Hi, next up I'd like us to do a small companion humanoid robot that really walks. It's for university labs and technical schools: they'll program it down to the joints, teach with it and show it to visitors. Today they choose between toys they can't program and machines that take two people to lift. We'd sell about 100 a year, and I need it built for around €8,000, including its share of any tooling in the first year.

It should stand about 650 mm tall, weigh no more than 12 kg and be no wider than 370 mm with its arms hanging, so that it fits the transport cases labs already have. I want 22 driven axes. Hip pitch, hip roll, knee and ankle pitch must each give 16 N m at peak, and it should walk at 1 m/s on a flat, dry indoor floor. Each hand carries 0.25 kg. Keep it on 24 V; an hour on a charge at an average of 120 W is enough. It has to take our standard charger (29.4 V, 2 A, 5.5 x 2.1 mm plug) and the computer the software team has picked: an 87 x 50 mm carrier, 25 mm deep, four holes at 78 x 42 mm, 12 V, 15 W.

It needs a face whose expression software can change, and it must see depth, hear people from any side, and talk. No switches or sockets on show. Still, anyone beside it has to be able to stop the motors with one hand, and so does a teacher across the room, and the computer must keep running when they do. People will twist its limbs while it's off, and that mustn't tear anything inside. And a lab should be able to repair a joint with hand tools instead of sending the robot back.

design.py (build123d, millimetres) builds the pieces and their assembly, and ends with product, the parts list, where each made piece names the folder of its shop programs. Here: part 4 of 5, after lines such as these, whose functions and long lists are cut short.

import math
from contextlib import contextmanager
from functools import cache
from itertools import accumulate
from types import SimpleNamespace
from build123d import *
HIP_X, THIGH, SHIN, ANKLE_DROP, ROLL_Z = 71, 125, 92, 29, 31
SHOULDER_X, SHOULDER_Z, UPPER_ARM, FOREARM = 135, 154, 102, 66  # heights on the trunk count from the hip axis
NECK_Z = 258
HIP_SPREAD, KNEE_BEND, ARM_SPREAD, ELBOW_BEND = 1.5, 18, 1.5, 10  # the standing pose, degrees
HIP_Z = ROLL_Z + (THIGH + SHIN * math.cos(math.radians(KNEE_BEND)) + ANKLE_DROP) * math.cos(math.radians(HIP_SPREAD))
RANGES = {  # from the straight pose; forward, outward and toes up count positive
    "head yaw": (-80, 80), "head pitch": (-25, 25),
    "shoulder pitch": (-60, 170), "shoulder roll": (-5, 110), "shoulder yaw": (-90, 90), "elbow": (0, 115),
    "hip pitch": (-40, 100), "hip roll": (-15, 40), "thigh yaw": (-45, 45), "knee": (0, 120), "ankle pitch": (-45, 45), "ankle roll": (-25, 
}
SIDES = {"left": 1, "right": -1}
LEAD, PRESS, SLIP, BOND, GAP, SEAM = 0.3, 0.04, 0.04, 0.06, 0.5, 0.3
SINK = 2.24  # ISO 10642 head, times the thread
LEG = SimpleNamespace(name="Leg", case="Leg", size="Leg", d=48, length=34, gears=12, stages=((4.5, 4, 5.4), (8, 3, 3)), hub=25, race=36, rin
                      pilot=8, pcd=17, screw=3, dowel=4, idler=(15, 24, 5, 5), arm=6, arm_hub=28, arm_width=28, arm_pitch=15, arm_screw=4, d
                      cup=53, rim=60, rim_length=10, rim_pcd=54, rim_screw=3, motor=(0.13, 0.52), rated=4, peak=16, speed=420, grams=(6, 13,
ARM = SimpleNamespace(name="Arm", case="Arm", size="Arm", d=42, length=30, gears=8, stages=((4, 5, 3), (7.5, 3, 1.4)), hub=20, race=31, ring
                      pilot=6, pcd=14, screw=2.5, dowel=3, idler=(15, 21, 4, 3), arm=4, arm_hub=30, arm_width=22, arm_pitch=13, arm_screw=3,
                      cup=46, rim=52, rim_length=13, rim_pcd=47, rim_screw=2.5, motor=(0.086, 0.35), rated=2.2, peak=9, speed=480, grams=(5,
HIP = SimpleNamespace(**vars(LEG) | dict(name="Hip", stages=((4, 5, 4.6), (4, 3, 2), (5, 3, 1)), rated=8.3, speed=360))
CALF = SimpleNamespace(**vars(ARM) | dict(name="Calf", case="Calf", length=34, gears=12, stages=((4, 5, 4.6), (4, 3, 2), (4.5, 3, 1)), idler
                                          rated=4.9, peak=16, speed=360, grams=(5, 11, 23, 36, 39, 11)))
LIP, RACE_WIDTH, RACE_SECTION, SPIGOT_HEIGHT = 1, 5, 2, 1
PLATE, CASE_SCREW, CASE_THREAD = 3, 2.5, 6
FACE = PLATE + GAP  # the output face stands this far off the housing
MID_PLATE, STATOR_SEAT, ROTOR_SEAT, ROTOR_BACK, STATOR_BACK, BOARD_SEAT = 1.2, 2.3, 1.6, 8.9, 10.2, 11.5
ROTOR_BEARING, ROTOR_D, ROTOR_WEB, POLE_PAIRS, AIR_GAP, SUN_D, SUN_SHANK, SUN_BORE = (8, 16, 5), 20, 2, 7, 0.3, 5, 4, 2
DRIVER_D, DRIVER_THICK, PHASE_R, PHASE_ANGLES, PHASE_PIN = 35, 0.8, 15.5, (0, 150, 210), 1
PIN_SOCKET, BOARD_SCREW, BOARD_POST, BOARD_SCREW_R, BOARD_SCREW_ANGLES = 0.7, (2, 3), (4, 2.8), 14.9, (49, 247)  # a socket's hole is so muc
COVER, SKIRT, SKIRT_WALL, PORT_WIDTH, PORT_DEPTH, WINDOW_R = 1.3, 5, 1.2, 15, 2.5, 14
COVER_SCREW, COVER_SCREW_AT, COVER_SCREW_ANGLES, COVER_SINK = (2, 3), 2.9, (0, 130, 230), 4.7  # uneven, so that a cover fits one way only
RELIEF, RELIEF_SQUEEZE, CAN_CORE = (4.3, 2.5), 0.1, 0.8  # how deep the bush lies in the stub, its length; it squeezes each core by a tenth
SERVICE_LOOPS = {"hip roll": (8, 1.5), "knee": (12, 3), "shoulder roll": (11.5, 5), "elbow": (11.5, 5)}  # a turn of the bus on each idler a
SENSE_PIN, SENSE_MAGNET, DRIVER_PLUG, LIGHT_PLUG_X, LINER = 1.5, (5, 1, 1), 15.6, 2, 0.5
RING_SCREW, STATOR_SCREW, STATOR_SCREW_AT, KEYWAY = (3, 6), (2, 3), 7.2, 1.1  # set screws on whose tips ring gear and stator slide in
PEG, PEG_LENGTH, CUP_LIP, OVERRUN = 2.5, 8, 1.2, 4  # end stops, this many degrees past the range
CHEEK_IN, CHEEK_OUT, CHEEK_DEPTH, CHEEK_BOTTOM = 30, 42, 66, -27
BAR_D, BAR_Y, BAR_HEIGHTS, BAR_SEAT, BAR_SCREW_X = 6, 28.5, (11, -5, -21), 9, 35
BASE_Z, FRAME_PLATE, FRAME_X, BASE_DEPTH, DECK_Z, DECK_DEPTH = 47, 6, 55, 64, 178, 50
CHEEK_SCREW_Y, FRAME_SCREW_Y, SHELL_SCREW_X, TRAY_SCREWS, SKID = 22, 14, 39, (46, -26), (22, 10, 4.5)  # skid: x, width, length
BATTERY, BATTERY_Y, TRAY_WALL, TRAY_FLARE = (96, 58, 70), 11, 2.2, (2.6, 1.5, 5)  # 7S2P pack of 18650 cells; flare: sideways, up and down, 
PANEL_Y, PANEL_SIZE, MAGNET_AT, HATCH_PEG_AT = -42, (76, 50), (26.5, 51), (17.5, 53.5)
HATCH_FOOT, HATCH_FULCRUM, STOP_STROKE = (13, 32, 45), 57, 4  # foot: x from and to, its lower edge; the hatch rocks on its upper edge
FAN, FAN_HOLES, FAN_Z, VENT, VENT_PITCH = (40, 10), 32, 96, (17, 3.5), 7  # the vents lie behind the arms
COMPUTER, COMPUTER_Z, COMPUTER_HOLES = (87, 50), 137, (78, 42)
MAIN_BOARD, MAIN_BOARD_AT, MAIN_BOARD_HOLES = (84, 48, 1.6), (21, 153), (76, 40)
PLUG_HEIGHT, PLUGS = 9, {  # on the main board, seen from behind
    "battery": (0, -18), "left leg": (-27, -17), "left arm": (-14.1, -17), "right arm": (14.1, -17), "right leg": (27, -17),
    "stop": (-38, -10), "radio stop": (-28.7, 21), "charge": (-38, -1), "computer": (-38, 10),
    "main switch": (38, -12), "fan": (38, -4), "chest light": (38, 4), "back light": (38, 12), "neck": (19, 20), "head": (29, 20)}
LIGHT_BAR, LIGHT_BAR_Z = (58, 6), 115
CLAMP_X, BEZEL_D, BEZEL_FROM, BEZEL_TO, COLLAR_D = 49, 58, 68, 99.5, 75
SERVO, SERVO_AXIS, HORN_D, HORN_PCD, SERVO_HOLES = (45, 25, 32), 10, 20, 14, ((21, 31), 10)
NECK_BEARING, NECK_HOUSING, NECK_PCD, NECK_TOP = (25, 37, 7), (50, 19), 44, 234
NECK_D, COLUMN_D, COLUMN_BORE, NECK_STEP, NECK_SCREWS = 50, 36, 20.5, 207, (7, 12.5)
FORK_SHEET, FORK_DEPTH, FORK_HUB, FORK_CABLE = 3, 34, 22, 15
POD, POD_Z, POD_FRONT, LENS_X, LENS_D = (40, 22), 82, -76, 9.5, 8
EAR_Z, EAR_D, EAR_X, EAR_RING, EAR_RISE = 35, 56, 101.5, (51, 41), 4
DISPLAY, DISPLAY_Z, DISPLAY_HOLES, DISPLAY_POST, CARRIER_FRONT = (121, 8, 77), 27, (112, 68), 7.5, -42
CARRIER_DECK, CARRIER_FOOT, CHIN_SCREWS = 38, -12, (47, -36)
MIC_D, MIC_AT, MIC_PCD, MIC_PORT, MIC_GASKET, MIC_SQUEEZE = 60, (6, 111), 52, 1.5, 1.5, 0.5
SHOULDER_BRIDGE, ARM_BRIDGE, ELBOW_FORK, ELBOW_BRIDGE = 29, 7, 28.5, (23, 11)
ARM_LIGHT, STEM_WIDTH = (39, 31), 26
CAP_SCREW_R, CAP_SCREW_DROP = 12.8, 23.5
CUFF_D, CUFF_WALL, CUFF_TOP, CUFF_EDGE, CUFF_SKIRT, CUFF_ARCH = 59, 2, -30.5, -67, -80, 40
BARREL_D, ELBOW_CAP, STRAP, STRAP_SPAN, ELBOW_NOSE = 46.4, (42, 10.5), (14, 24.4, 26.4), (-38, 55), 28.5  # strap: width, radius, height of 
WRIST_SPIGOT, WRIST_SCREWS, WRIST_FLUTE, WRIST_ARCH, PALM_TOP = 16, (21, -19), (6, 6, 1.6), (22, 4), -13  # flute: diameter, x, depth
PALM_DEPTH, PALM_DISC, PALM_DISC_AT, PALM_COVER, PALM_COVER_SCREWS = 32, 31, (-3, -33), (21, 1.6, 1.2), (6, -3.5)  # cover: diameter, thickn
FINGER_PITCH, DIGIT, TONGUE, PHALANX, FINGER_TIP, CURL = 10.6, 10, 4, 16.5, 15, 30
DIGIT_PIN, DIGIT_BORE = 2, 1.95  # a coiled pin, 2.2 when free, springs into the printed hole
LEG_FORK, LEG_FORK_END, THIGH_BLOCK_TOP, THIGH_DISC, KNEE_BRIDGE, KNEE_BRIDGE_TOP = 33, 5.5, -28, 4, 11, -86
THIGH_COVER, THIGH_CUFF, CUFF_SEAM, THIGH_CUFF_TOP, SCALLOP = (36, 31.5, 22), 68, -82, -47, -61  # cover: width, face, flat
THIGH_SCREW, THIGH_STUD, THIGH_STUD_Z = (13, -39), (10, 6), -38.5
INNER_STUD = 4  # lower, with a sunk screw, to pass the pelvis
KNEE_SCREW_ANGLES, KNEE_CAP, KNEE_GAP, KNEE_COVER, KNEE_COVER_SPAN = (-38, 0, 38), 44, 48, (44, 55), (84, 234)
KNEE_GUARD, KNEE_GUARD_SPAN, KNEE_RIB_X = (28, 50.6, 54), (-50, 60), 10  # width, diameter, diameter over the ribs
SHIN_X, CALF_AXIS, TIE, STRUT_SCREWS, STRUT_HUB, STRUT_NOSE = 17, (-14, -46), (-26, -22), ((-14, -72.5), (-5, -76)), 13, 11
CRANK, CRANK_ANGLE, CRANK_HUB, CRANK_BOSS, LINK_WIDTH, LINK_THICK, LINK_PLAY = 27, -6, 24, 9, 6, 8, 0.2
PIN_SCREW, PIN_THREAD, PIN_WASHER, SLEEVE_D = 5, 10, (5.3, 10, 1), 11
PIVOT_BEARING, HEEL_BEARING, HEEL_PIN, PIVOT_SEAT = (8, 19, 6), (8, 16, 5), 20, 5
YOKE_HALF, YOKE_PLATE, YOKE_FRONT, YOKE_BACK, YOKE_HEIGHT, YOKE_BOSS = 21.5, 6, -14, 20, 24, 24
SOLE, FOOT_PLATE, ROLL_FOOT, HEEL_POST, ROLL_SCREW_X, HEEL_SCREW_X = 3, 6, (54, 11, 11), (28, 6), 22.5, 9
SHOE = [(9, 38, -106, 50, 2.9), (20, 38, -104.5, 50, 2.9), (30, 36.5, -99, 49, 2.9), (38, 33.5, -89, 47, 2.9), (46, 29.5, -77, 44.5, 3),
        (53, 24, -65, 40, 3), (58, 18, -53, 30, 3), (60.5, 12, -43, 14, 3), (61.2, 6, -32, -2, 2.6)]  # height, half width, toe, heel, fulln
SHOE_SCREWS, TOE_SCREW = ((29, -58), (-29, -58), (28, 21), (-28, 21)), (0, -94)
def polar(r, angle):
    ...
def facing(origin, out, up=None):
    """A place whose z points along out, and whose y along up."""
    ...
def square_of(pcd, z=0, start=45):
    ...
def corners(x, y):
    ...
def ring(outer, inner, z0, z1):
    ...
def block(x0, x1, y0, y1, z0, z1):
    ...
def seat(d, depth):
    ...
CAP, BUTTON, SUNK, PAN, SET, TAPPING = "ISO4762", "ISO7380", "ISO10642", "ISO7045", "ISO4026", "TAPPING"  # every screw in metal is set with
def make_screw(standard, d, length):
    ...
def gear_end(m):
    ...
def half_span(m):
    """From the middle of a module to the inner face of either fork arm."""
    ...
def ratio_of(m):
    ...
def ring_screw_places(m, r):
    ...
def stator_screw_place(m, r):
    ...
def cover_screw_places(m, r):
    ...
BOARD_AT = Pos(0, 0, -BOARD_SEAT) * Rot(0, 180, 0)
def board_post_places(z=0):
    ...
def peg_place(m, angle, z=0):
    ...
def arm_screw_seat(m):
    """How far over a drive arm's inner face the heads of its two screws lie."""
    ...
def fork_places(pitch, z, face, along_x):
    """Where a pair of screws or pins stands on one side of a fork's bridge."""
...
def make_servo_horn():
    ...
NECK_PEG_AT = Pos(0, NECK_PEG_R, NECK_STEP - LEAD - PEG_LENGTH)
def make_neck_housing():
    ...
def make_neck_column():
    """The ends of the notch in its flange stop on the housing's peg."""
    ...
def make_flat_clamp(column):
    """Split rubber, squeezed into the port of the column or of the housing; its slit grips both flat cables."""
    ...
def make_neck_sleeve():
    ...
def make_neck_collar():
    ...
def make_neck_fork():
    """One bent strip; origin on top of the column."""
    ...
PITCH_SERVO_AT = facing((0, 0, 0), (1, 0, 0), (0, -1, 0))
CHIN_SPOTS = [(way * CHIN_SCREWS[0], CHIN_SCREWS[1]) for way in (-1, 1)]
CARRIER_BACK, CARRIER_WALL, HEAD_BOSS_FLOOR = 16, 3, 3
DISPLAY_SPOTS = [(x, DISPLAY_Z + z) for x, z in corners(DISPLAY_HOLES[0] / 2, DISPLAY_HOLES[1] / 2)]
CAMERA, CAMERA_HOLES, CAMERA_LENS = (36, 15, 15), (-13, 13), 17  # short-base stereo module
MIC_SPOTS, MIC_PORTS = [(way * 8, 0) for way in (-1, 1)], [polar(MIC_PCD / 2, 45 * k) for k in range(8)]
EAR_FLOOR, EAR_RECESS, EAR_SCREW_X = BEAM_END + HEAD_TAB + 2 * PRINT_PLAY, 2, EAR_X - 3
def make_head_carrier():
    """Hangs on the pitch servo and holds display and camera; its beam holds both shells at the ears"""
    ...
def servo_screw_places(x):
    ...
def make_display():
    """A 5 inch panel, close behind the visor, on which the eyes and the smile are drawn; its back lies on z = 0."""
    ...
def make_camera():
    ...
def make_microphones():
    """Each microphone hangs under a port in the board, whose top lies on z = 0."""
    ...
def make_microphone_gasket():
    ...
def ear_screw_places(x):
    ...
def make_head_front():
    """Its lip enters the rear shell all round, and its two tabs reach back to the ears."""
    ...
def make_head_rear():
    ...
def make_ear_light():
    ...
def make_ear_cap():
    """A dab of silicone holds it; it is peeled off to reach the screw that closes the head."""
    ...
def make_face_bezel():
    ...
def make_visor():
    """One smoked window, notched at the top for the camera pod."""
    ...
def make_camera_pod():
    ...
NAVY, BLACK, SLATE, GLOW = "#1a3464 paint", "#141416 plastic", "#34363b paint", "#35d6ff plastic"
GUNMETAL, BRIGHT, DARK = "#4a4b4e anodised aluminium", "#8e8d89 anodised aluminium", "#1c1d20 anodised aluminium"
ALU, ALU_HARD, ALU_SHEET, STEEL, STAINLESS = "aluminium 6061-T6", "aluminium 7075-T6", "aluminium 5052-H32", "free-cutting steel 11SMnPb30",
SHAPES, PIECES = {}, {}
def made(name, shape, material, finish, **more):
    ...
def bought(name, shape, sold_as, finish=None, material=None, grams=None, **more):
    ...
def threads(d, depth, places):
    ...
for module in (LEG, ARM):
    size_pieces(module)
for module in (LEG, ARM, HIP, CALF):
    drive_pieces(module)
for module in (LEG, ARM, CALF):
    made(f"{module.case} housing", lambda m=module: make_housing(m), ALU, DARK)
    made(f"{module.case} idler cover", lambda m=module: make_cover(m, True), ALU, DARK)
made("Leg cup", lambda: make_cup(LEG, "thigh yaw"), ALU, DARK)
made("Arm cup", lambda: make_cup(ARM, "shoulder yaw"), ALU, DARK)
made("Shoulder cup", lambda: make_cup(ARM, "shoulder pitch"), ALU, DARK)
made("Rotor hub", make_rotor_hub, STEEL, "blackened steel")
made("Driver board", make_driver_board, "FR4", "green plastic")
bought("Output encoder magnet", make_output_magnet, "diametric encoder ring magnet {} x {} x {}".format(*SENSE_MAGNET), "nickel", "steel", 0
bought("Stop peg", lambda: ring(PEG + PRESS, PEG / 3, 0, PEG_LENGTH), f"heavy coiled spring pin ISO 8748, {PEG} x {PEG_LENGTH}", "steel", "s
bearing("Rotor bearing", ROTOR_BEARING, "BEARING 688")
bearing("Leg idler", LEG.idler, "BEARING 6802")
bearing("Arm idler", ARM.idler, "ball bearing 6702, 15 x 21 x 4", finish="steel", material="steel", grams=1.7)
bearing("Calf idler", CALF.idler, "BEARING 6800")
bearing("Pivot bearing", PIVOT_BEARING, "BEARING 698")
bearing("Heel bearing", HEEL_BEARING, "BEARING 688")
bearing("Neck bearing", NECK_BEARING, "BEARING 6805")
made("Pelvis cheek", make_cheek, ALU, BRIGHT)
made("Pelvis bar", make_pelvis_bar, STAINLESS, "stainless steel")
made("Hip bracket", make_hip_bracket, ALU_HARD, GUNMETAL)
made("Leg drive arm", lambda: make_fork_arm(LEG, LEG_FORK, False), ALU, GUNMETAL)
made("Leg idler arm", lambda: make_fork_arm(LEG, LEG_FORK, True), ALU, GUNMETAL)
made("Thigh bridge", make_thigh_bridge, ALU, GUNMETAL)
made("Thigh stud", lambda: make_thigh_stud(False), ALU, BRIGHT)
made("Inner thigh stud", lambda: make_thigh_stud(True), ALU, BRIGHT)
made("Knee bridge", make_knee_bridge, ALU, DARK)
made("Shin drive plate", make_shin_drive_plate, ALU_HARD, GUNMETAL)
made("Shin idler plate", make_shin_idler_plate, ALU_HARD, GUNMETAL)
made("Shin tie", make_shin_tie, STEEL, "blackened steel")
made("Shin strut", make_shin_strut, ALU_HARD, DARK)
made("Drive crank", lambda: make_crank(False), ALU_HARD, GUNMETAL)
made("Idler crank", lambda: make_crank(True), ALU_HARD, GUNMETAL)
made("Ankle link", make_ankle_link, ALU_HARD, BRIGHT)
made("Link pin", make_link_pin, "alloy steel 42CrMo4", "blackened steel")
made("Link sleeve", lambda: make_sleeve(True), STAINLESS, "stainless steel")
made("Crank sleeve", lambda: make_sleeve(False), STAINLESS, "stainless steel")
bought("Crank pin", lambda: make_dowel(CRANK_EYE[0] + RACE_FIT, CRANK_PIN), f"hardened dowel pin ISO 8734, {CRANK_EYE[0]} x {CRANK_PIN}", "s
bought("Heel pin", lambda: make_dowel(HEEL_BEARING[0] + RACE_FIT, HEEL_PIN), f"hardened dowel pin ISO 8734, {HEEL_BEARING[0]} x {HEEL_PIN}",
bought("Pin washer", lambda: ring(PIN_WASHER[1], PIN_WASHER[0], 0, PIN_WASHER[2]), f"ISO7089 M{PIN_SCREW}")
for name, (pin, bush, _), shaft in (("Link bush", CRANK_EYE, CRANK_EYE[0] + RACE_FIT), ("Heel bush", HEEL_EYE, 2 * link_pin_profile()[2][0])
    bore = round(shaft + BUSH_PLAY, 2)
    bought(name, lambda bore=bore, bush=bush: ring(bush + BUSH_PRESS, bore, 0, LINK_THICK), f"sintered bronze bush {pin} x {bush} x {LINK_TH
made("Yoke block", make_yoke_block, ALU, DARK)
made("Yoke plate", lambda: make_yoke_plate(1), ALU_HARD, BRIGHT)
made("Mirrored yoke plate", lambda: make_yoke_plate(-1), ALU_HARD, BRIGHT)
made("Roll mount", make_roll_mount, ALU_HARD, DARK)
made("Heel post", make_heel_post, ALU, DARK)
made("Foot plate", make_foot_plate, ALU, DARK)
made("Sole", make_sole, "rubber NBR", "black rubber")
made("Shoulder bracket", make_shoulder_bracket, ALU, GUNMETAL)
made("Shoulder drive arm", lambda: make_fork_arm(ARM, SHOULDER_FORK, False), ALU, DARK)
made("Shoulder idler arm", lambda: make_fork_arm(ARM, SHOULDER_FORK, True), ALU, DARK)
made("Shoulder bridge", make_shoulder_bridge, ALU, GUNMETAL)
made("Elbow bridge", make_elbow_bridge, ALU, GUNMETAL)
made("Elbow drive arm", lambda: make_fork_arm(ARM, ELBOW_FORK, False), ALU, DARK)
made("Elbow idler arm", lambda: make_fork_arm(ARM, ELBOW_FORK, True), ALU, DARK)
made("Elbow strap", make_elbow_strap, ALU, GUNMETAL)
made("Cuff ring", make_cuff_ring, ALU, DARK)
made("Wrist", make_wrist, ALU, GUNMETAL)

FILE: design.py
made("Base plate", make_base_plate, ALU, DARK)
made("Side plate", make_side_plate, ALU, BRIGHT)
made("Deck plate", make_deck_plate, ALU, BRIGHT)
made("Neck housing", make_neck_housing, ALU, DARK)
made("Neck column", make_neck_column, ALU, DARK)
made("Neck fork", make_neck_fork, ALU_SHEET, DARK)
made("Main board", make_main_board, "FR4", "green plastic")

# At a hundred robots a year the shells are sintered in nylon and painted.
for name, shape, finish in (
        ("Cable clip", make_cable_clip, SLATE), ("Pelvis brace", make_pelvis_brace, "#232427 paint"), ("Knee guard", make_knee_guard, SLATE),
        ("Palm cover", make_palm_cover, NAVY), ("Thigh shell", make_thigh_shell, NAVY), ("Knee shell", make_knee_shell, NAVY), ("Knee cover", make_knee_cover, NAVY),
        ("Shoe", make_shoe, NAVY), ("Toe cap", make_toe_cap, "#2a2a2c paint"), ("Shoulder band", make_shoulder_band, NAVY),
        ("Shoulder front cap", lambda: make_shoulder_cap(True), NAVY), ("Shoulder rear cap", lambda: make_shoulder_cap(False), NAVY), ("Arm cuff", make_arm_cuff, NAVY),
        ("Elbow cap", make_elbow_cap, SLATE), ("Forearm", make_forearm, NAVY), ("Palm", make_palm, NAVY),
        ("Finger segment", lambda: make_digit_segment(False), SLATE), ("Finger tip", lambda: make_digit_segment(True), "#27344c paint"),
        ("Battery tray", make_tray, BLACK), ("Chest shell", lambda: make_trunk_shell(-1), NAVY), ("Back shell", lambda: make_trunk_shell(1), NAVY),
        ("Front hatch", make_hatch, "#c8161d paint"), ("Back panel", make_back_panel, NAVY), ("Shoulder bezel", make_shoulder_bezel, "#232427 paint"),
        ("Neck sleeve", make_neck_sleeve, "#232427 paint"), ("Neck collar", make_neck_collar, "#232427 paint"), ("Head carrier", make_head_carrier, BLACK),
        ("Head front shell", make_head_front, NAVY), ("Head rear shell", make_head_rear, NAVY), ("Ear cap", make_ear_cap, NAVY),
        ("Face bezel", make_face_bezel, "#27447a paint"), ("Camera pod", make_camera_pod, "#2a2a2c paint")):
    made(name, shape, "PA12", finish)
for name, shape in (("Toe light", make_toe_light), ("Shoulder light", make_shoulder_light), ("Cuff light", make_cuff_light), ("Chest light", lambda: make_light_bar(-1)),
                    ("Back light", lambda: make_light_bar(1)), ("Ear light", make_ear_light)):
    made(name, shape, "resin", GLOW)
made("Visor", make_visor, "resin", "#060608 plastic")

LED = dict(finish="white plastic", material="PC")
bought("Bar LEDs", lambda: block(-27, 27, -2.5, 2.5, 0, 1), "LED strip 54 x 5, blue, 5 V 0.3 W, with lead", grams=0.6, **LED)
bought("Toe LEDs", lambda: block(-7, 7, -1.4, 1.4, 0, 1), "LED strip 14 x 3, blue, 20 to 30 V 0.1 W, with lead", grams=0.2, **LED)
bought("Cuff LEDs", lambda: make_cuff_light(True), "flexible LED strip 20 x 4, blue, 20 to 30 V 0.1 W, with lead", grams=0.2, **LED)
bought("LED ring", lambda: ring(ARM_LIGHT[0] - 0.4, ARM_LIGHT[1] + 0.4, 0, 1), "LED ring 38 x 31, blue, 20 to 30 V 0.3 W, with lead", grams=1, **LED)
bought("Ear LEDs", lambda: ring(EAR_RING[0] - 1, EAR_RING[1] + 1, 0, 1), "LED ring 50 x 42, blue, 5 V 0.3 W, with lead", grams=1.5, **LED)
bought("Battery", make_battery, "lithium-ion battery pack 24 V 6000 mAh, 40 A, with protection board, thermistor and XT60 lead", "#2457a6 plastic", "ABS", 820)
bought("Battery pad", lambda: block(-PAD[0] / 2, PAD[0] / 2, -PAD[1], 0, 0, PAD[2]), "self-adhesive foam strip 6 x 3, 28 long", "black rubber", "foam", 0.1)
bought("Computer", make_computer, "AI computer module 70 x 45 on its carrier, with heat sink and fan, 12 V 15 W", "#3a3d42 plastic", "aluminium", 175)
bought("Main switch", make_rocker_switch, "SWITCH rocker")
STOP_NAME = "emergency stop switch, red mushroom 24, latching with twist release, normally closed, M16 x 1, 30 V 1 A"
bought("Stop button", make_stop_button, STOP_NAME, "red plastic", "ABS", 3)
bought("Stop switch", make_stop_switch, STOP_NAME, BLACK, "ABS", 9, threads=[{"male": True, "d": BUSHINGS["stop"], "pitch": 1, "from": [0, 0, 0], "to": [0, 0, -9]}])
bought("Stop nut", lambda: make_panel_nut("stop", 19), "panel lock nut M16 x 1", BLACK, "PA6-GF30", 1, threads=[{"male": False, "d": BUSHINGS["stop"], "pitch": 1, "from": [0, 0, 4], "to": [0, 0, 0]}])
bought("Stop receiver", make_stop_receiver, "fail-safe radio stop receiver 40 x 40, 5 V, with a relay that opens when its remote's button is hit or its signal is lost", BLACK, "ABS", 14)
bought("Fan", make_fan, "axial fan 40 x 40 x 10, 12 V 0.7 W, 3 l/s", BLACK, "ABS", 14)
bought("Charge socket", make_jack, "JACK 5.5x2.1")  # for a 29.4 V 2 A charger
bought("Panel nut", lambda: make_panel_nut("jack", 13), "ISO4035 M8x1")
bought("Deck grommet", make_deck_grommet, "oval cable grommet 16 x 9 x 6", "black rubber", "rubber NBR", 0.2)
bought("Neck grommet", lambda: make_flat_clamp(True), "split flat-cable grommet, oval, 6.4 x 11.4", "black rubber", "rubber NBR", 0.2)
bought("Neck housing grommet", lambda: make_flat_clamp(False), "split flat-cable grommet, square, 8 x 12", "black rubber", "rubber NBR", 0.9)
bought("Cheek grommet", lambda: ring(CABLE_HOLE - BOND, CABLE_BORE, 0, CHEEK_OUT - CHEEK_IN), f"split cable grommet {CABLE_BORE} x {CABLE_HOLE}", "black rubber", "rubber NBR", 1.2)
bought("Hatch magnet", lambda: Solid.make_cylinder(3, 3), "MAGNET 6x3")
SERVO_NAME = "bus servo 45 x 25 x 35, 12 V, 345:1 metal gears, 12-bit encoder, 2.9 N m"
bought("Neck servo case", make_servo_case, SERVO_NAME, BLACK, "PA6-GF30", 49, threads=threads(2, 6, [facing((x, y, way * SERVO[2] / 2), (0, 0, way)) for x, y in SERVO_SCREWS for way in (-1, 1)]))
bought("Neck servo horn", make_servo_horn, SERVO_NAME, "aluminium", "aluminium", 8, threads=threads(3, 3.4, [Rot(turn, 0, 0) * p for turn in (0, 180) for p in square_of(HORN_PCD, HORN_FACE)]))
bought("Face display", make_display, "5 inch display 121 x 77 with driver and USB hub, 5 V 2 W", BLACK, "glass", 111, threads=threads(2.5, 6, [facing((x, z - DISPLAY_Z, 0), (0, 0, -1)) for x, z in DISPLAY_SPOTS]))
bought("Depth camera", make_camera, "stereo depth camera module, USB, 5 V 1.5 W", "#10181c plastic", "aluminium", 30, threads=threads(2.5, 6, [facing((x, 0, 0), (0, 0, -1)) for x in CAMERA_HOLES]))
bought("Microphone array", make_microphones, "eight-microphone array 60 mm with echo cancelling, USB, 5 V", "green plastic", "FR4", 14)
bought("Microphone gasket", make_microphone_gasket, "self-adhesive foam gasket of the microphone array, 59 x 45 x 1.5", "black rubber", "foam", 0.2)
bought("Speaker", make_speaker, "loudspeaker in a sealed box 42 x 34 x 12, with its amplifier, USB, 5 V 3 W", BLACK, "ABS", 28)
for length in (DIGIT, PALM_DEPTH):
    bought(f"Finger pin {length}", lambda length=length: ring(DIGIT_PIN, DIGIT_PIN / 2, 0, length), f"coiled spring pin ISO 8750, {DIGIT_PIN} x {length}", "steel", "spring steel")


@cache
def shape_of(name):
    """The piece as one shape, built once."""
    return Part(SHAPES[name]().solids())


def copies(name):
    return [place * shape_of(name) for place in PLACES[name]]


# ================================================================ links, and the order in which the pieces go together
PLACES, BODIES, JOINS, JOINTS, COUPLES, LOOPS, DRIVES, STOPS, FOLLOWERS, TOOLS, CABLES, STEPS, FRAMES = {}, {"trunk": []}, [], [], [], [], [], [], [], [], [], [[]], {}
X, Y, Z = Vector(1, 0, 0), Vector(0, 1, 0), Vector(0, 0, 1)
FLIP = Rot(180, 0, 0)


class Link:
    """A frame on a body. origin is its place in the straight pose; pose bends that into the standing one."""

    def __init__(self, name, pose, origin):
        self.name, self.pose, self.origin = name, pose, origin

    def at(self, place):
        return Link(self.name, self.pose, self.origin * place)

    def on(self, other):
        return Link(other.name, other.pose, self.origin)

    def point(self, *p):
        return [round(v, 4) for v in (self.pose * self.origin * Pos(*p)).position]

    def way(self, v):
        return [round(b - a, 6) for a, b in zip((self.pose * self.origin).position, (self.pose * self.origin * Pos(Vector(v).normalized())).position)]

    def hinge(self, joint, body, axis, angle=0, span=None, **more):
        JOINTS.append({"name": joint, "type": "hinge", "on": self.name, "moves": body, "at": self.point(0, 0, 0), "axis": self.way(axis), **({"range": [v - angle for v in span]} if span else {}), **more})
        BODIES[body] = []
        return Link(body, self.pose * self.origin * Location((0, 0, 0), tuple(axis), angle) * self.origin.inverse(), self.origin)

    def copy(self, piece, at=Pos()):
        PLACES.setdefault(piece, []).append(self.pose * self.origin * at)
        BODIES[self.name].append(name := f"{piece}-{len(PLACES[piece])}")
        return name

    def step(self, names, way, travel):
        STEPS[-1].append({"put": names, "from": self.way(way), "travel": travel})

    def put(self, piece, way=Z, travel=40, at=Pos(), **joins):
        self.step([name := self.copy(piece, at)], way, travel)
        JOINS.extend([name, other, how] for how, others in joins.items() for other in ([others] if isinstance(others, str) else others))
        return name

    def screws(self, standard, d, length, places, sunk=0):
        """Screws that point the same way go in at one step."""
        kind = {CAP: "Cap", BUTTON: "Button", SUNK: "Countersunk", PAN: "Pan", TAPPING: "Tapping", SET: "Set"}[standard]
        size, batches = f"{'' if standard == TAPPING else 'M'}{d}x{length}", {}
        bought(piece := f"{kind} screw {size}", lambda: make_screw(standard, d, length), f"{standard} {size}")
        for place in places:
            batches.setdefault(tuple(round(v, 4) + 0 for v in self.at(place).way(Z)), []).append(self.copy(piece, place))
        STEPS[-1].extend({"put": names, "from": list(way), "travel": length + 2 + sunk} for way, names in batches.items())

    def bearing(self, name, inner_link, way, at, seat, how="glue"):
        outer, inner = self.copy(f"{name} outer ring", at), self.on(inner_link).copy(f"{name} inner ring", at)
        self.step([outer, inner], way, 36)
        JOINS.append([outer, seat, how])
        return inner

    @contextmanager
    def group(self, name, way, travel):
        """What is put inside is built aside, and then comes in as one."""
        STEPS.append([])
        yield
        steps = STEPS.pop()
        STEPS[0].append({"group": name, "steps": steps})
        self.step([f"@{name}"], way, travel)


def joint_module(m, joint, case, output, idler=False, way=-Z, travel=50, turns=None, clock=0):
    """Builds a module into the link that holds its case. case: the module's frame; output: the link on its flange. Gives the cover."""
    n, out, case, motor = m.name, case.on(output), case.at(Rot(0, 0, clock)), Pos(0, 0, gear_end(m))
    spin = case.hinge(f"{joint} rotor", f"{joint} rotor", Z)
    driven = next(j for j in JOINTS if j["name"] == (turns or joint))
    sense = round(Vector(driven["axis"]).dot(Vector(case.way(Z)))) * (1 if driven["moves"] == output.name else -1)
    with case.group(f"{joint} module", way, travel):
        housing = case.put(f"{m.case} housing")
        race = case.bearing(f"{m.size} output bearing", output, -Z, Pos(0, 0, -LIP - RACE_WIDTH), housing)
        flange = out.put(f"{m.size} flange", -Z, 42, press=race)
        out.put(f"{m.size} clamp ring", Z, 10, glue=flange)
        case.screws(SET, *RING_SCREW, ring_screw_places(m, m.ring / 2 - KEYWAY + RING_SCREW[1]))
        annulus, carrier, sun = case.copy(f"{n} ring gear"), out.copy(f"{n} planet carrier"), spin.copy(f"{n} sun shaft")
        case.step([annulus, carrier, sun], -Z, 42)
        with case.group(f"{joint} mid plate", -Z, 20):
            plate = case.put(f"{m.size} mid plate", at=motor)
            outer, inner = (link.copy(f"Rotor bearing {name} ring", motor * Pos(0, 0, -ROTOR_SEAT - ROTOR_BEARING[2])) for link, name in ((spin, "outer"), (case, "inner")))
            case.step([outer, inner], -Z, 10)
        with case.group(f"{joint} rotor", -Z, 20):
            hub = spin.put("Rotor hub", at=motor)
            rotor = spin.put(f"{n} rotor", Z, 12, motor, glue=hub)
        out.put("Output encoder magnet", -Z, 10, motor, glue=carrier)
        case.screws(SET, *STATOR_SCREW, [stator_screw_place(m, m.stator / 2 - KEYWAY + STATOR_SCREW[1])])
        stator = case.put(f"{n} stator", -Z, 18, motor, glue=housing)
        case.put("Driver board", -Z, 10, motor * BOARD_AT)
        case.screws(PAN, *BOARD_SCREW, [motor * place for place in board_post_places(DRIVER_THICK)])
        cover = case.put(f"{m.case} idler cover" if idler else f"{m.size} cover", -Z, 10)
        case.screws(SUNK, *COVER_SCREW, cover_screw_places(m, m.d / 2 - (COVER_SINK - SINK * COVER_SCREW[0]) / 2))
        if idler and m is not CALF:
            case.put(f"{m.size} idler grommet", -Z, 14, press=cover)
    JOINS.extend([[annulus, housing, "glue"], [carrier, flange, "press"], [plate, housing, "press"], [inner, plate, "press"], [outer, hub, "glue"], [sun, hub, "glue"]])
    COUPLES.append({"follows": f"{joint} rotor", "drive": turns or joint, "ratio": sense * ratio_of(m), "between": [sun, carrier], "unit": True})
    DRIVES.append({"joint": joint, "by": [stator, rotor], "rated": m.rated, "peak": m.peak, "speed": m.speed, "brake": False})
    FRAMES[joint] = case
    return cover


def flange_screws(m, out, grip, length, standard=SUNK):
    out.screws(standard, m.screw, length, square_of(m.pcd, FACE + grip))


def mounted(m, joint, case, output, idler=False, **more):
    cover = joint_module(m, joint, case, output, idler, **more)
    case.screws(SUNK, CASE_SCREW, 8, square_of(m.case_pcd, PLATE))
    return cover


def idler_arm(m, joint, fork, piece, at, case, cover):
    """Bonds the idler bearing into its arm, and presses it onto the cover's stub."""
    frame = FRAMES[f"{joint} idler"] = fork.at(at)
    with frame.group(f"{joint} idler", Z, 14):
        arm = frame.put(piece)
        JOINS.append([frame.bearing(f"{m.case} idler", case, -Z, Pos(0, 0, m.idler[3] - m.idler[2]), arm), cover, "press"])
    return arm


def fork_screws(m, fork, z, drive, bridge, along_x=False):
    """drive: where the bridge's face for the drive arm lies."""
    out = lambda height: drive + math.copysign(height, drive)
    fork.screws(BUTTON, m.arm_screw, 10, fork_places(m.drive_pitch, z, out(arm_screw_seat(m)), along_x), m.arm - arm_screw_seat(m))
    fork.screws(*((SUNK, 4, 12) if m is LEG else (BUTTON, 3, 10)), fork_places(m.arm_pitch, z, -out(m.arm), along_x))
    for place in fork_places(m.pin_pitch, z, out(m.arm), along_x):
        fork.at(place).put(f"{m.size} fork pin", Z, 14, press=bridge)


def with_peg(link, piece, way, travel, m, face, angle, at=Pos()):
    """A link comes onto a flange with the peg of its end stop; face: the module's frame."""
    with link.group(f"{link.name} peg", way, travel):
        body = link.put(piece, at=at)
        link.at(face).put("Stop peg", -Z, 10, peg_place(m, angle, CUP_LIP + 0.1), press=body)
    return body


def side_joint(link, side, name, body, axis, angle=0, **more):
    return link.hinge(f"{side} {name}", f"{side} {body}", axis, angle, RANGES[name], **more)


def shin_screws(shin, way):
    tie, *strut = shin_screw_places(way)
    shin.screws(CAP, 3, 10, [tie])
    shin.screws(SUNK, 3, 10, strut)

def lay_out_leg(side, s, hip):
    name = lambda part: f"{side} {part}"
    span, turn = half_span(LEG), Rot(0, 90 - 90 * s, 0)
    thigh = side_joint(hip, side, "hip roll", "thigh", -s * Y, HIP_SPREAD, after={name("shoulder roll"): 45})  # the arm lifts out of the way
    knee = side_joint(thigh, side, "thigh yaw", "knee fork", s * Z).at(Pos(0, 0, -THIGH))
    shin = side_joint(knee, side, "knee", "shin", X, KNEE_BEND)
    yoke = side_joint(shin.at(Pos(0, 0, -SHIN)), side, "ankle pitch", "ankle yoke", -X, KNEE_BEND).at(Pos(0, 0, -ANKLE_DROP))
    foot = side_joint(yoke, side, "ankle roll", "foot", -s * Y, -HIP_SPREAD).at(Pos(0, 0, -ROLL_Z))
    crank = shin.at(Pos(0, *CALF_AXIS)).hinge(name("ankle crank"), name("ankle crank"), -X, KNEE_BEND, RANGES["ankle pitch"])
    link = crank.at(Pos(0, *LEVER)).hinge(name("ankle link"), name("ankle link"), X, KNEE_BEND, RANGES["ankle pitch"])
    heel_pin = yoke.at(Pos(0, LEVER[0], ANKLE_DROP + LEVER[1]))
    LOOPS.append({"between": [link.name, yoke.name], "at": heel_pin.point(0, 0, 0), "axis": heel_pin.way(X)})
    FRAMES.update({link.name: link for link in (hip, thigh, knee, shin, yoke, foot)})
    sideways = lambda x, way=1: facing((way * x, 0, 0), (way, 0, 0))

    hip.put("Hip bracket", s * X, 20, turn)
    flange_screws(LEG, hip.at(turn * HIP_FLANGE_AT), HIP_SCREW_GRIP, 10, BUTTON)
    cover = mounted(HIP, name("hip roll"), hip.at(HIP_ROLL_AT), thigh, True)
    thigh.put("Leg drive arm", -Y, 15, facing((0, -span, 0), (0, -1, 0)))
    flange_screws(LEG, thigh.at(HIP_ROLL_AT), LEG.arm, 12)
    with thigh.group(name("thigh"), Y, 60):
        thigh.put("Leg cup", at=THIGH_YAW_AT)
        mounted(LEG, name("thigh yaw"), thigh.at(THIGH_YAW_AT), knee)
        bridge = thigh.put("Thigh bridge", Z, 10)
        thigh.screws(CAP, LEG.rim_screw, 8, rim_places(LEG, THIGH_DISC_Z + THIGH_DISC))
        for piece, k, height, screw in (("Thigh stud", s > 0, THIGH_STUD[1], (CAP, 4, 10)), ("Inner thigh stud", s < 0, INNER_STUD, (SUNK, 4, 8))):
            thigh.at(thigh_stud_places()[k]).put(piece, Z, 10)
            thigh.screws(*screw, [thigh_stud_places(height)[k]])
    idler_arm(LEG, name("hip roll"), thigh, "Leg idler arm", facing((0, span, 0), (0, 1, 0)), hip, cover)
    fork_screws(LEG, thigh, -LEG_FORK, -span, bridge)
    bridge = with_peg(knee, "Knee bridge", -Z, 15, LEG, Pos(0, 0, THIGH) * THIGH_YAW_AT, PEG_ANGLE["thigh yaw"])
    flange_screws(LEG, thigh.at(THIGH_YAW_AT).on(knee), KNEE_BRIDGE, 20)

    lean = Rot(math.degrees(math.atan2(-SHIN - CALF_AXIS[1], -CALF_AXIS[0])), 0, 0) * sideways(-LINK_THICK / 2)
    with shin.group(name("shin"), -Z, 40):
        shin.put("Shin drive plate")
        knee_cover = mounted(LEG, name("knee"), shin.at(KNEE_AT), knee, True, clock=180)
        for piece, arc in (("Knee cover", KNEE_COVER_SPAN), ("Knee guard", KNEE_GUARD_SPAN)):
            shin.put(piece, (0, *polar(1, sum(arc) / 2)), 30, glue=f"Leg housing-{len(PLACES['Leg housing'])}")
        calf_cover = mounted(CALF, name("ankle pitch"), shin.at(CALF_AT), crank, True, turns=name("ankle crank"))
        shin.put("Shin strut", -X, 45)
        shin.put("Shin tie", -X, 40, facing((0, *TIE), (1, 0, 0)))
        shin_screws(shin, 1)
        lever, crank_pin = Rot(CRANK_ANGLE, 0, 0), link.on(crank)
        with crank.group(name("crank"), X, 55):
            pin = crank_pin.put("Crank pin", X, 52, sideways(-CRANK_PIN / 2), press=crank.put("Drive crank", at=lever * sideways(CRANK_FACE)))
        flange_screws(CALF, shin.at(CALF_AT).on(crank), CALF.arm, 12)
        with link.group(name("ankle link"), -X, 35):
            bar = link.put("Ankle link", at=lean)
            for piece, (x, _) in zip(("Link bush", "Heel bush"), LINK_EYES):
                link.put(piece, X, 12, lean * Pos(x, 0, 0), press=bar)
        crank_pin.put("Crank sleeve", -X, 25, sideways(0, -1))
        shin.put("Shin idler plate", -X, 16)
        shin_screws(shin, -1)
        JOINS.append([idler_arm(CALF, name("ankle crank"), crank, "Idler crank", lever * facing((-CRANK_FACE, 0, 0), (-1, 0, 0), (0, 0, -1)), shin, calf_cover), pin, "glue"])
    knee.put("Leg drive arm", X, 15, facing((KNEE_FACE, 0, 0), (1, 0, 0), (0, 0, -1)))
    flange_screws(LEG, knee.at(KNEE_AT), LEG.arm, 12)
    idler_arm(LEG, name("knee"), knee, "Leg idler arm", facing((-KNEE_FACE, 0, 0), (-1, 0, 0), (0, 0, -1)), shin, knee_cover)
    fork_screws(LEG, knee, LEG_FORK, KNEE_FACE, bridge, True)

    with yoke.group(name("foot"), -Z, 40):
        plate = foot.put("Foot plate")
        roll, heel = foot.at(Pos(0, 0, ROLL_Z) * ANKLE_ROLL_AT), facing((0, YOKE_BACK + 1, 0), (0, 1, 0))
        with foot.group(name("ankle"), Z, 30):
            foot.put("Roll mount")
            mounted(LEG, name("ankle roll"), roll, yoke, clock=180)
            yoke_block = yoke.put("Yoke block", Y, 12)
            flange_screws(LEG, roll.on(yoke), YOKE_SCREW_GRIP, 16, CAP)
            with foot.group(name("heel"), Y, HEEL_PIN):  # the bearing is pressed onto its pin on the bench, so that no force passes the roll module
                pin = yoke.put("Heel pin", at=heel * Pos(0, 0, HEEL_POST[1] - HEEL_PIN), glue=yoke_block)
                outer, inner = (yoke.on(body).copy(f"Heel bearing {part} ring", heel) for body, part in ((foot, "outer"), (yoke, "inner")))
                yoke.step([outer, inner], Y, 10)
                JOINS.append([inner, pin, "press"])
                foot.put("Heel post", Y, 10, glue=outer)
        under = lambda spots, z=SOLE: [facing((x, y, z), (0, 0, -1)) for x, y in spots]
        foot.screws(SUNK, 4, 10, under(MOUNT_SCREWS))
        foot.screws(SUNK, 3, 12, under(HEEL_SCREWS))
        foot.put("Sole", -Z, 10, glue=plate)
        foot.put("Shoe", Z, 70)
        with foot.group(name("toe"), -Y, 30):
            outward = Plane(TOE_LIGHT_AT).z_dir
            lens = foot.put("Toe light", outward, 12, glue=foot.put("Toe cap"))
            foot.put("Toe LEDs", -outward, 8, TOE_LEDS_AT, glue=lens)
        foot.screws(TAPPING, 2.9, 9.5, under([*SHOE_SCREWS, TOE_SCREW], SOLE + 3))
        foot.screws(PAN, 2, 6, [facing((0, SHOE[0][3] - 1.2, SOLE + FOOT_PLATE / 2), (0, 1, 0))])
        for piece, way in (("Mirrored yoke plate", -1), ("Yoke plate", 1)):
            with yoke.group(name(piece.lower()), Z, 45):
                race = Pos(0, 0, ANKLE_DROP) * sideways(PIVOT_FACE - PIVOT_BEARING[2], way)
                yoke.bearing("Pivot bearing", shin, -way * X, race, yoke.put(piece, at=sideways(way * YOKE_HALF)))
        yoke.screws(SUNK, 4, 12, yoke_screw_places(YOKE_HALF + YOKE_PLATE))
    for way in (-1, 1):
        heel_pin.put("Link sleeve", (0, 0.5, 1), 25, sideways(0, way))
    for pin in (shin.at(Pos(0, *ANKLE)), heel_pin):
        pin.put("Link pin", X, 58, sideways(0))
        for way in (-1, 1):
            pin.put("Pin washer", way * X, 8, sideways(PIVOT_FACE, way))
        pin.screws(CAP, PIN_SCREW, 10, [sideways(PIVOT_FACE + PIN_WASHER[2], way) for way in (-1, 1)])

    for way in (1, -1):
        knee.put("Knee shell", way * X, 30, Rot(0, 0, 90 - 90 * way))
    knee.screws(BUTTON, 2.5, 6, knee_screw_places(THIGH_CUFF / 2 - 1.6))
    for way in (-1, 1):
        thigh.put("Thigh shell", way * Y, 35, Rot(0, 0, 90 + 90 * way))
    thigh.screws(BUTTON, 2.5, 8, thigh_screw_places(THIGH_COVER[0] / 2 - 0.2), 25)


DIGIT_WAY = polar(1, 270 - LUG_ANGLE / 2)  # along the flank of its lug


def lay_out_digit(hand, label, base, parent, pin, segments):
    """A finger or thumb: each joint is stiff on its pin, and is set by hand between straight and curled."""
    link = hand.at(base)
    for k in range(segments):
        above, joint = link, f"{label} joint {k + 1}"
        link = above.hinge(joint, f"{label} {k + 1}", -Z, CURL, (0, CURL))
        segment = link.put("Finger tip" if k == segments - 1 else "Finger segment", DIGIT_WAY, 16)
        if k or pin is None:
            JOINTS[-1]["holds_by"] = [above.put(f"Finger pin {DIGIT}", Z, 40, Pos(0, 0, -DIGIT / 2), press=parent), segment]
        else:
            JOINTS[-1]["holds_by"] = [pin, segment]
        STOPS.extend({"joint": joint, "at": end, "between": [segment, parent]} for end in (-CURL, 0))
        parent, link = segment, link.at(Pos(0, -PHALANX, 0))


def lay_out_arm(side, s, shoulder):
    name = lambda part: f"{side} {part}"
    span, turn = half_span(ARM), Rot(0, 90 - 90 * s, 0)
    fork = side_joint(shoulder, side, "shoulder roll", "shoulder fork", -s * Y, ARM_SPREAD)
    upper = side_joint(fork, side, "shoulder yaw", "upper arm", s * Z)
    elbow = upper.at(Pos(0, 0, -UPPER_ARM))
    fore = side_joint(elbow, side, "elbow", "forearm", -X, ELBOW_BEND)
    hand = fore.at(Pos(0, 0, -FOREARM) * Rot(0, 0, 90 - 90 * s))
    FRAMES.update({link.name: link for link in (shoulder, fork, upper, fore)})

    bracket = with_peg(shoulder, "Shoulder bracket", s * X, 20, ARM, turn * SHOULDER_PITCH_AT, s * BOSS_PEG, turn)
    flange_screws(ARM, shoulder.at(turn * SHOULDER_PITCH_AT), BOSS_SCREW_GRIP, 20, CAP)
    shoulder.put("Shoulder band", Y, 45, turn, glue=bracket)
    cover = mounted(ARM, name("shoulder roll"), shoulder.at(turn * SHOULDER_ROLL_AT), fork, True, clock=90)
    fork.put("Shoulder drive arm", -Y, 15, facing((0, -span, 0), (0, -1, 0)))
    flange_screws(ARM, fork.at(SHOULDER_ROLL_AT), ARM.arm, 10)
    yaw = upper.at(SHOULDER_YAW_AT)
    with fork.group(name("upper arm"), Y, 55):
        yaw.put("Arm cup")
        mounted(ARM, name("shoulder yaw"), yaw, fork, clock=180)
        bridge = with_peg(fork, "Shoulder bridge", Z, 10, ARM, SHOULDER_YAW_AT, PEG_ANGLE["shoulder yaw"])
        flange_screws(ARM, yaw.on(fork), ARM_BRIDGE, 12)
        elbow_bridge = upper.put("Elbow bridge", -Z, 10)
        upper.screws(SUNK, ARM.rim_screw, 8, [ELBOW_RIM_AT * p for p in rim_places(ARM)])
    idler_arm(ARM, name("shoulder roll"), fork, "Shoulder idler arm", facing((0, span, 0), (0, 1, 0)), shoulder, cover)
    fork_screws(ARM, fork, -SHOULDER_FORK, -span, bridge)
    upper.put("Cuff ring", -Z, 50)

    with fore.group(name("forearm"), -Z, 40):
        fore.put("Forearm")
        cover = mounted(ARM, name("elbow"), fore.at(ELBOW_AT), upper, True)
        fore.put("Elbow strap", (0, *polar(1, sum(STRAP_SPAN) / 2)), 15)
        for length, place in zip((8, 10), strap_screws()):
            fore.screws(SUNK, CASE_SCREW, length, [place * Pos(0, 0, -0.05)])
        hand.put("Wrist", -Z, 30)
        fore.screws(BUTTON, 2.5, 10, [facing((0, 13, WRIST_SCREWS[0] - FOREARM), (0, 1, 0))])
        with hand.group(name("hand"), -Z, 15):
            palm = hand.put("Palm")
            for cap in map(hand.at, palm_cover_places()):
                cap.put("Palm cover", Z, 6)
                cap.screws(TAPPING, 2.2, 4.5, palm_cover_screws(PALM_COVER[1] / 2))
            lay_out_digit(hand, name("thumb"), THUMB_AT, palm, None, 3)
            pin = f"Finger pin {PALM_DEPTH}-{len(PLACES.get(f'Finger pin {PALM_DEPTH}', [])) + 1}"
            for k, y in enumerate(FINGER_ROWS):
                with hand.at(knuckle_at(y) * Rot(0, 0, -CURL)).group(name(f"finger {k + 1}"), DIGIT_WAY, 16):
                    lay_out_digit(hand, name(f"finger {k + 1}"), knuckle_at(y), palm, pin, 2)
            hand.put(f"Finger pin {PALM_DEPTH}", -Y, 36, knuckle_at(PALM_DEPTH / 2), press=palm)
        hand.screws(BUTTON, 2.5, 10, [facing((0, way * (PALM_DEPTH / 2 - 3), WRIST_SCREWS[1]), (0, way, 0)) for way in (-1, 1)])
    TOOLS.append({"on": palm, "at": hand.point(0, 0, -62), "payload_kg": 0.25})
    arms = {way: facing((way * span, 0, 0), (way, 0, 0), (0, 0, -1)) for way in (-1, 1)}
    elbow.put("Elbow drive arm", X, 15, arms[1])
    flange_screws(ARM, elbow.at(ELBOW_AT), ARM.arm, 10)
    idler_arm(ARM, name("elbow"), elbow, "Elbow idler arm", arms[-1], fore, cover)
    fork_screws(ARM, elbow, ELBOW_FORK, span, elbow_bridge, True)

    for way, at in arms.items():
        elbow.put("Elbow cap", way * X, 15, at)
        elbow.screws(PAN, 2, 6, [at * Pos(0, CAP_SCREW_R, ARM.arm + CAP_SCREW_GRIP)], 10)
    for way in (-1, 1):
        half = upper.at(Rot(0, 0, 90 + 90 * way))
        with half.group(name(f"cuff {2 + way}"), -Y, 32):
            half.put("Cuff LEDs", Y, 8, glue=half.put("Cuff light", -Y, 8, glue=half.put("Arm cuff")))
    upper.screws(PAN, 2, 6, arm_cuff_screws(CUFF_D / 2 - 1.2))
    upper.screws(SUNK, 2, 3, cuff_ring_screws(CUFF_D / 2 - 0.05))
    fork.put("Shoulder rear cap", Y, 15, Rot(0, 0, 180))
    fork.screws(PAN, 2, 6, [facing((0, span + ARM.arm + CAP_SCREW_GRIP, CAP_SCREW_R), (0, 1, 0))], 10)
    cap = fork.put("Shoulder front cap", -Y, 15)
    fork.screws(SUNK, 2, 6, [facing((0, -STEM_FACE, -CAP_SCREW_DROP), (0, -1, 0))])
    fork.put("LED ring", -Y, 12, facing((0, -ARM_LIGHT_FLOOR, 0), (0, -1, 0)), glue=cap)
    fork.put("Shoulder light", -Y, 12, glue=cap)


def neck_servo(joint, case, output, way, travel):
    parts = [case.copy("Neck servo case"), case.on(output).copy("Neck servo horn")]
    case.step(parts, way, travel)
    DRIVES.append({"joint": joint, "by": parts, "rated": 1, "peak": 2.9, "speed": 270, "brake": False})
    FRAMES[joint] = case


def lay_out_head(neck):
    head = neck.at(Pos(0, 0, NECK_Z)).hinge("head pitch", "head", X, 0, RANGES["head pitch"])
    FRAMES.update(neck=neck, head=head)
    neck.put("Neck fork", Z, 20, Pos(0, 0, NECK_TOP))
    neck.screws(BUTTON, 3, 8, [Pos(x, y, NECK_TOP + FORK_SHEET) for x, y in corners(*NECK_SCREWS)])
    with head.group("head carrier", Z, 40):
        head.put("Head carrier")
        neck_servo("head pitch", head.at(PITCH_SERVO_AT), neck, -X, 50)
        head.screws(CAP, 2, 8, servo_screw_places(SERVO[2] / 2 + CARRIER_WALL))
        for piece, z, post, length, spots in (("Face display", DISPLAY_Z, DISPLAY_POST, 16, DISPLAY_SPOTS), ("Depth camera", POD_Z, 0, 8, [(x, POD_Z) for x in CAMERA_HOLES])):
            head.put(piece, -Y, 15, facing((0, CARRIER_FRONT - post, z), (0, -1, 0)))
            head.screws(CAP, 2.5, length, [facing((x, CARRIER_FRONT + CARRIER_WALL, z), (0, 1, 0)) for x, z in spots])
    head.on(neck).screws(BUTTON, 3, 6, [facing((0, 0, 0), (way, 0, 0)) * p for way in (-1, 1) for p in square_of(HORN_PCD, HORN_FACE + FORK_SHEET)])
    ears, crown = [head.at(facing((way * EAR_X, 0, EAR_Z), (way, 0, 0))) for way in (-1, 1)], head.at(Pos(0, *MIC_AT))
    with head.group("head rear", Y, 110):
        rear = head.put("Head rear shell")
        crown.put("Microphone gasket", -Z, 10, glue=rear)
        crown.put("Microphone array", -Z, 10)
        crown.screws(TAPPING, 2.2, 6.5, [Pos(x, y, -1.6) * FLIP for x, y in MIC_SPOTS])
        for ear in ears:
            ear.put("Ear LEDs", Z, 8, Pos(0, 0, -EAR_RECESS), glue=rear)
            ear.put("Ear light", Z, 8, glue=rear)
    with head.group("face", -Y, 60):
        shell = head.put("Head front shell")
        head.put("Visor", -Y, 15, glue=shell)
        head.put("Camera pod", -Y, 20, glue=shell)
        head.put("Face bezel", -Y, 20, glue=shell)
    head.screws(TAPPING, 2.9, 9.5, [Pos(x, y, CARRIER_FOOT - HEAD_BOSS_FLOOR) * FLIP for x, y in CHIN_SPOTS], 18)
    head.screws(TAPPING, 2.9, 16, ear_screw_places(EAR_SCREW_X), 3)
    for ear in ears:
        ear.put("Ear cap", Z, 10, glue=rear)


def lay_out():
    trunk = FRAMES["trunk"] = Link("trunk", Pos(), Pos(0, 0, HIP_Z))
    hips = {side: side_joint(trunk.at(Pos(s * HIP_X, 0, 0)), side, "hip pitch", "hip", -X) for side, s in SIDES.items()}
    shoulders = {side: side_joint(trunk.at(Pos(s * SHOULDER_X, 0, SHOULDER_Z)), side, "shoulder pitch", "shoulder", -X) for side, s in SIDES.items()}
    neck = trunk.hinge("head yaw", "neck", Z, 0, RANGES["head yaw"])
    about = {side: trunk.at(Rot(0, 0, 90 - 90 * s)) for side, s in SIDES.items()}

    def cheek(frame):
        plate = frame.put("Pelvis cheek")
        for y, z in CHEEK_CABLES:
            frame.put("Cheek grommet", X, 14, facing((CHEEK_IN, y, z), (1, 0, 0)), glue=plate)

    cheek(about["left"])
    mounted(LEG, "left hip pitch", about["left"].at(HIP_PITCH_AT), hips["left"])
    bars = [trunk.put("Pelvis bar", -X, 20, facing((0, y, z), (1, 0, 0), (0, 1, 0))) for y, z in BAR_PLACES]
    for way, pair in ((-1, bars[:2]), (1, bars[3:5])):
        trunk.put("Cable clip", -X, 50, Pos(0, way * BAR_Y, sum(BAR_HEIGHTS[:2]) / 2) * Rot(0, 0, 90 + 90 * way), glue=pair)
        trunk.put("Pelvis brace", Z, 40, Rot(0, 0, 90 - 90 * way), glue=pair[0])
    with trunk.group("right cheek", -X, 45):
        cheek(about["right"])
        mounted(LEG, "right hip pitch", about["right"].at(HIP_PITCH_AT), hips["right"])
    trunk.screws(BUTTON, 2.5, 8, bar_screw_places(1) + bar_screw_places(-1))
    with trunk.group("base", Z, 25):
        trunk.put("Base plate")
        trunk.put("Speaker", -Z, 15, Pos(0, 0, BASE_Z))
        trunk.screws(BUTTON, 3, 6, [Pos(x, y, BASE_Z - 2) * FLIP for x, y in SPEAKER_SPOTS])
    trunk.screws(SUNK, 4, 14, [Pos(x, y, BASE_TOP) for x, y in corners((CHEEK_IN + CHEEK_OUT) / 2, CHEEK_SCREW_Y)])

    with trunk.group("tray", Z, 20):
        tray = trunk.put("Battery tray")
        trunk.put("Main switch", -Y, 22, on_panel("rocker"), press=tray)  # its side springs snap behind the panel
        BODIES["stop button"] = []
        switch, button = trunk.copy("Stop switch", on_panel("stop")), Link("stop button", trunk.pose, trunk.origin).copy("Stop button", on_panel("stop"))
        trunk.step([switch, button], -Y, 22)
        trunk.put("Charge socket", -Y, 22, on_panel("jack"))
        for nut, part in (("Stop nut", "stop"), ("Panel nut", "jack")):
            trunk.put(nut, Y, 18, on_panel(part) * Pos(0, 0, -6))
        magnets = [trunk.put("Hatch magnet", -Y, 8, facing((way * MAGNET_AT[0], PANEL_Y, MAGNET_AT[1]), (0, 1, 0)), glue=tray) for way in (-1, 1)]
        trunk.put("Computer", -Y, 15, facing((0, TRAY_FRONT - COMPUTER_POST, COMPUTER_Z), (0, -1, 0)))
        trunk.screws(TAPPING, 2.2, 6.5, computer_screw_places(TRAY_FRONT - COMPUTER_POST - 1.6))
        trunk.put("Main board", Y, 15, facing((0, *MAIN_BOARD_AT), (0, 1, 0)))
        trunk.screws(TAPPING, 2.2, 6.5, board_screw_places(MAIN_BOARD_AT[0] + MAIN_BOARD[2]))
    trunk.screws(TAPPING, 2.9, 13, [Pos(x, y, BASE_Z) * FLIP for x, y in TRAY_SPOTS])
    trunk.screws(BUTTON, 3, 10, skid_screw_places(SKID[2]))

    for (side, frame), (unit, grip, length) in zip(about.items(), (("Stop receiver", 2, 8), ("Fan", FAN[1], 16))):
        pitch, plate = frame.at(Pos(SHOULDER_X, 0, SHOULDER_Z) * SHOULDER_PITCH_AT), facing((FRAME_X, 0, 0), (1, 0, 0))
        with frame.group(f"{side} side", X, 15):
            pitch.put("Shoulder cup")
            mounted(ARM, f"{side} shoulder pitch", pitch, shoulders[side], clock=180)
            frame.put("Side plate", -X, 10, plate)
            frame.screws(CAP, ARM.rim_screw, 10, [plate * Pos(0, SHOULDER_Z) * p * FLIP for p in rim_places(ARM)])
            window = frame.at(plate * Pos(0, FAN_Z, FRAME_PLATE))
            window.put(unit, Z, 12)
            window.screws(BUTTON, 3, length, fan_screw_places(grip))
    with trunk.group("deck", Z, 45):
        trunk.put("Deck grommet", Z, 8, Pos(*DECK_CABLE, DECK_Z), glue=trunk.put("Deck plate"))
        neck_servo("head yaw", trunk.at(YAW_SERVO_AT), neck, -Z, 15)
        trunk.screws(SUNK, 2, 10, [Pos(x, y, DECK_TOP) for x, y in SERVO_SCREWS])
        with trunk.group("neck housing", Z, 10):
            housing = trunk.put("Neck housing")
            trunk.put("Neck housing grommet", -Z, 14, glue=housing)
        trunk.screws(CAP, 3, 12, [p * FLIP for p in square_of(NECK_PCD, DECK_Z)])
        trunk.put("Stop peg", Z, 10, NECK_PEG_AT, press=housing)
        trunk.put("Neck collar", Z, 12, glue=housing)
        with neck.group("column", Z, 35):
            column = neck.put("Neck column")
            outer, inner = (link.copy(f"Neck bearing {name} ring", Pos(0, 0, NECK_HOUSING_TOP - NECK_BEARING[2])) for link, name in ((trunk, "outer"), (neck, "inner")))
            neck.step([outer, inner], -Z, 25)
            neck.put("Neck grommet", X, 12, press=column)
        JOINS.extend([[inner, column, "press"], [outer, housing, "glue"]])
        neck.screws(BUTTON, 3, 6, square_of(HORN_PCD, COLUMN_FOOT + PLATE))
        neck.put("Neck sleeve", Z, 30)
    trunk.screws(BUTTON, 3, 12, frame_screw_places(FRAME_OUT))
    trunk.screws(TAPPING, 2.9, 13, [Pos(x, y, DECK_TOP) for x, y in STAY_SPOTS])
    for frame in about.values():
        bezel = frame.at(facing((0, 0, SHOULDER_Z), (1, 0, 0)))
        bezel.put("Shoulder bezel", Z, 40)
        bezel.screws(SUNK, 2, 6, [place * Pos(0, 0, -0.06) for place in bezel_screw_places()])

    lay_out_head(neck)
    for side, s in SIDES.items():
        lay_out_leg(side, s, hips[side])
        lay_out_arm(side, s, shoulders[side])

    bar_leds = lambda way, lens: trunk.put("Bar LEDs", -way * Y, 6, facing((0, way * LIGHT_BAR_FOOT[way], LIGHT_BAR_Z), (0, -way, 0)), glue=lens)
    with trunk.group("chest", -Y, 70):
        bar_leds(-1, trunk.put("Chest light", -Y, 10, glue=trunk.put("Chest shell")))
    trunk.put("Back shell", Y, 70)
    trunk.screws(BUTTON, 3, 8, shell_screw_places(BASE_DEPTH / 2 + TAB))
    trunk.screws(TAPPING, 2.9, 13, [facing((way * CLAMP_X, SEAM / 2 + CLAMP_FLOOR, SHOULDER_Z), (0, 1, 0)) for way in (-1, 1)])
    trunk.put("Battery", Y, 80, Pos(0, BATTERY_Y, BAY[2]))
    with trunk.group("back panel", Y, 30):
        panel = trunk.put("Back panel")
        bar_leds(1, trunk.put("Back light", Y, 10, glue=panel))
        for x in (-PAD_X, PAD_X):
            trunk.put("Battery pad", -Y, 8, Pos(x, PAD_BACK, PAD_Z), glue=panel)
    STEPS[0][-1] = {"put": ["@back panel"], "path": [[0, 0, -4], [0, 30, 0]]}
    trunk.screws(BUTTON, 3, 20, [facing((0, PANEL_SCREW_SEAT, BASE_MID), (0, 1, 0))])
    lid = Link("hatch", trunk.pose, trunk.origin)  # it comes off to reach the main switch and the charge socket, and to release the stop
    BODIES["hatch"] = []
    with trunk.group("hatch", -Y, 30):
        hatch = lid.put("Front hatch")
        keepers = [lid.put("Hatch magnet", Y, 8, facing((way * MAGNET_AT[0], PANEL_Y, MAGNET_AT[1]), (0, -1, 0)), glue=hatch) for way in (-1, 1)]
    JOINTS.append({"name": "hatch", "type": "turn-slide", "on": "trunk", "moves": "hatch", "at": trunk.point(0, PANEL_Y, HATCH_FULCRUM), "axis": [0, -1, 0], "about": [-1, 0, 0],
                   "range": {"slide": [0, 40], "turn": [0, hatch_rock()]}, "comes_out": True, "holds_by": [keepers[0], magnets[0]]})
    JOINTS.append({"name": "stop button", "type": "slide", "on": "trunk", "moves": "stop button", "at": trunk.point(SWITCHES["stop"][0], PANEL_Y, SWITCHES["stop"][1]), "axis": [0, 1, 0], "range": [0, STOP_STROKE]})
    STOPS.append({"joint": "stop button", "at": STOP_STROKE, "between": [button, switch]})
    FOLLOWERS.append({"joint": "stop button", "between": [button, hatch], "toward": -1})


# A limb's bus: four loose high-flex cores, drawn by the thickest. They are a CAN pair of 0.8 across and two of 1 mm2 and 1.8 (legs) or 0.5 mm2 and 1.4 (arms),
# which lie side by side in grooves, and bunch to 3.6 or 2.8 in loops. It runs past the modules, and each has a short tap of 0.5 mm2 with a plug, spliced on
BUS, LEAD_WIRE, USB, BATTERY_WIRE = ARM.core, 1, 3, 3.2
PAIR = ((-1, "red rubber"), (1, "black rubber"))


def cable(d, *stretches, finish="black rubber"):
    """Each stretch is a link and the points that it holds; the cable runs smoothly through them."""
    held = [(link.name, Vector(link.point(*p))) for link, *points in stretches for p in points]
    steps = [(b - a).normalized() for (_, a), (_, b) in zip(held, held[1:])]
    ways = [(a + b).normalized() for a, b in zip([steps[0], *steps], [*steps, steps[-1]])]
    CABLES.append({"d": d, "finish": finish, "through": [[body, [round(v, 2) for v in p], [round(v, 3) for v in way]] for (body, p), way in zip(held, ways)]})


def backward(stretch):
    return stretch[0], *stretch[:0:-1]


def port(m, joint, light=False):
    """In through a port of a module to its driver board's bus socket, or to the light's."""
    z, way, x = COVER - m.length + 1.1, -1 if light else 1, -LIGHT_PLUG_X * light
    return FRAMES[joint], (x, way * (m.d / 2 - 2), z), (x, way * DRIVER_PLUG, z)


def tap(m, joint, *stretches):
    """From its splice on the bus to a module's plug."""
    cable(BUS, *stretches, port(m, joint))

def through_idler(m, side, joint):
    """Along the cover's groove, through the bush that grips it, and once round on the fork's arm: this turn takes the joint's swing."""
    face, x, (r, drop), z = COVER - m.length, m.core / 2 + LEAD, SERVICE_LOOPS[joint], m.arm + 1.9
    inside = [(x, m.d / 2 - 2, face - 0.7), (x, WINDOW_R, face - 0.75), (x, 5.4, face - 0.8), (x, 1.5, face - 2), (x, 0, face - RELIEF[0]), (x, 0, face - sum(RELIEF))]
    turn = [(a, b - drop, z) for a, b in (polar(r * share, angle) for angle, share in ((0, 0.8), (50, 0.95), (100, 1), (150, 1), (200, 1), (240, 1)))]
    return (FRAMES[f"{side} {joint}"], *inside), (FRAMES[f"{side} {joint} idler"], (0.3 * r, -0.3 * r - drop / 2, z - 0.8), *turn, (-1, -drop - r - 3, z - 0.7), (0, -drop - r - 8, z - 0.7))


def plug(name):
    """Out of an upright plug of the main board."""
    x, z = PLUGS[name]
    return FRAMES["trunk"], *[(-x, MAIN_BOARD_AT[0] + MAIN_BOARD[2] + rise, MAIN_BOARD_AT[1] + z) for rise in (PLUG_HEIGHT, PLUG_HEIGHT + 4)]


def helix(r, angles, heights, count=5):
    along = lambda pair, k: pair[0] + (pair[1] - pair[0]) * k / (count - 1)
    return [(*polar(r, along(angles, k)), along(heights, k)) for k in range(count)]
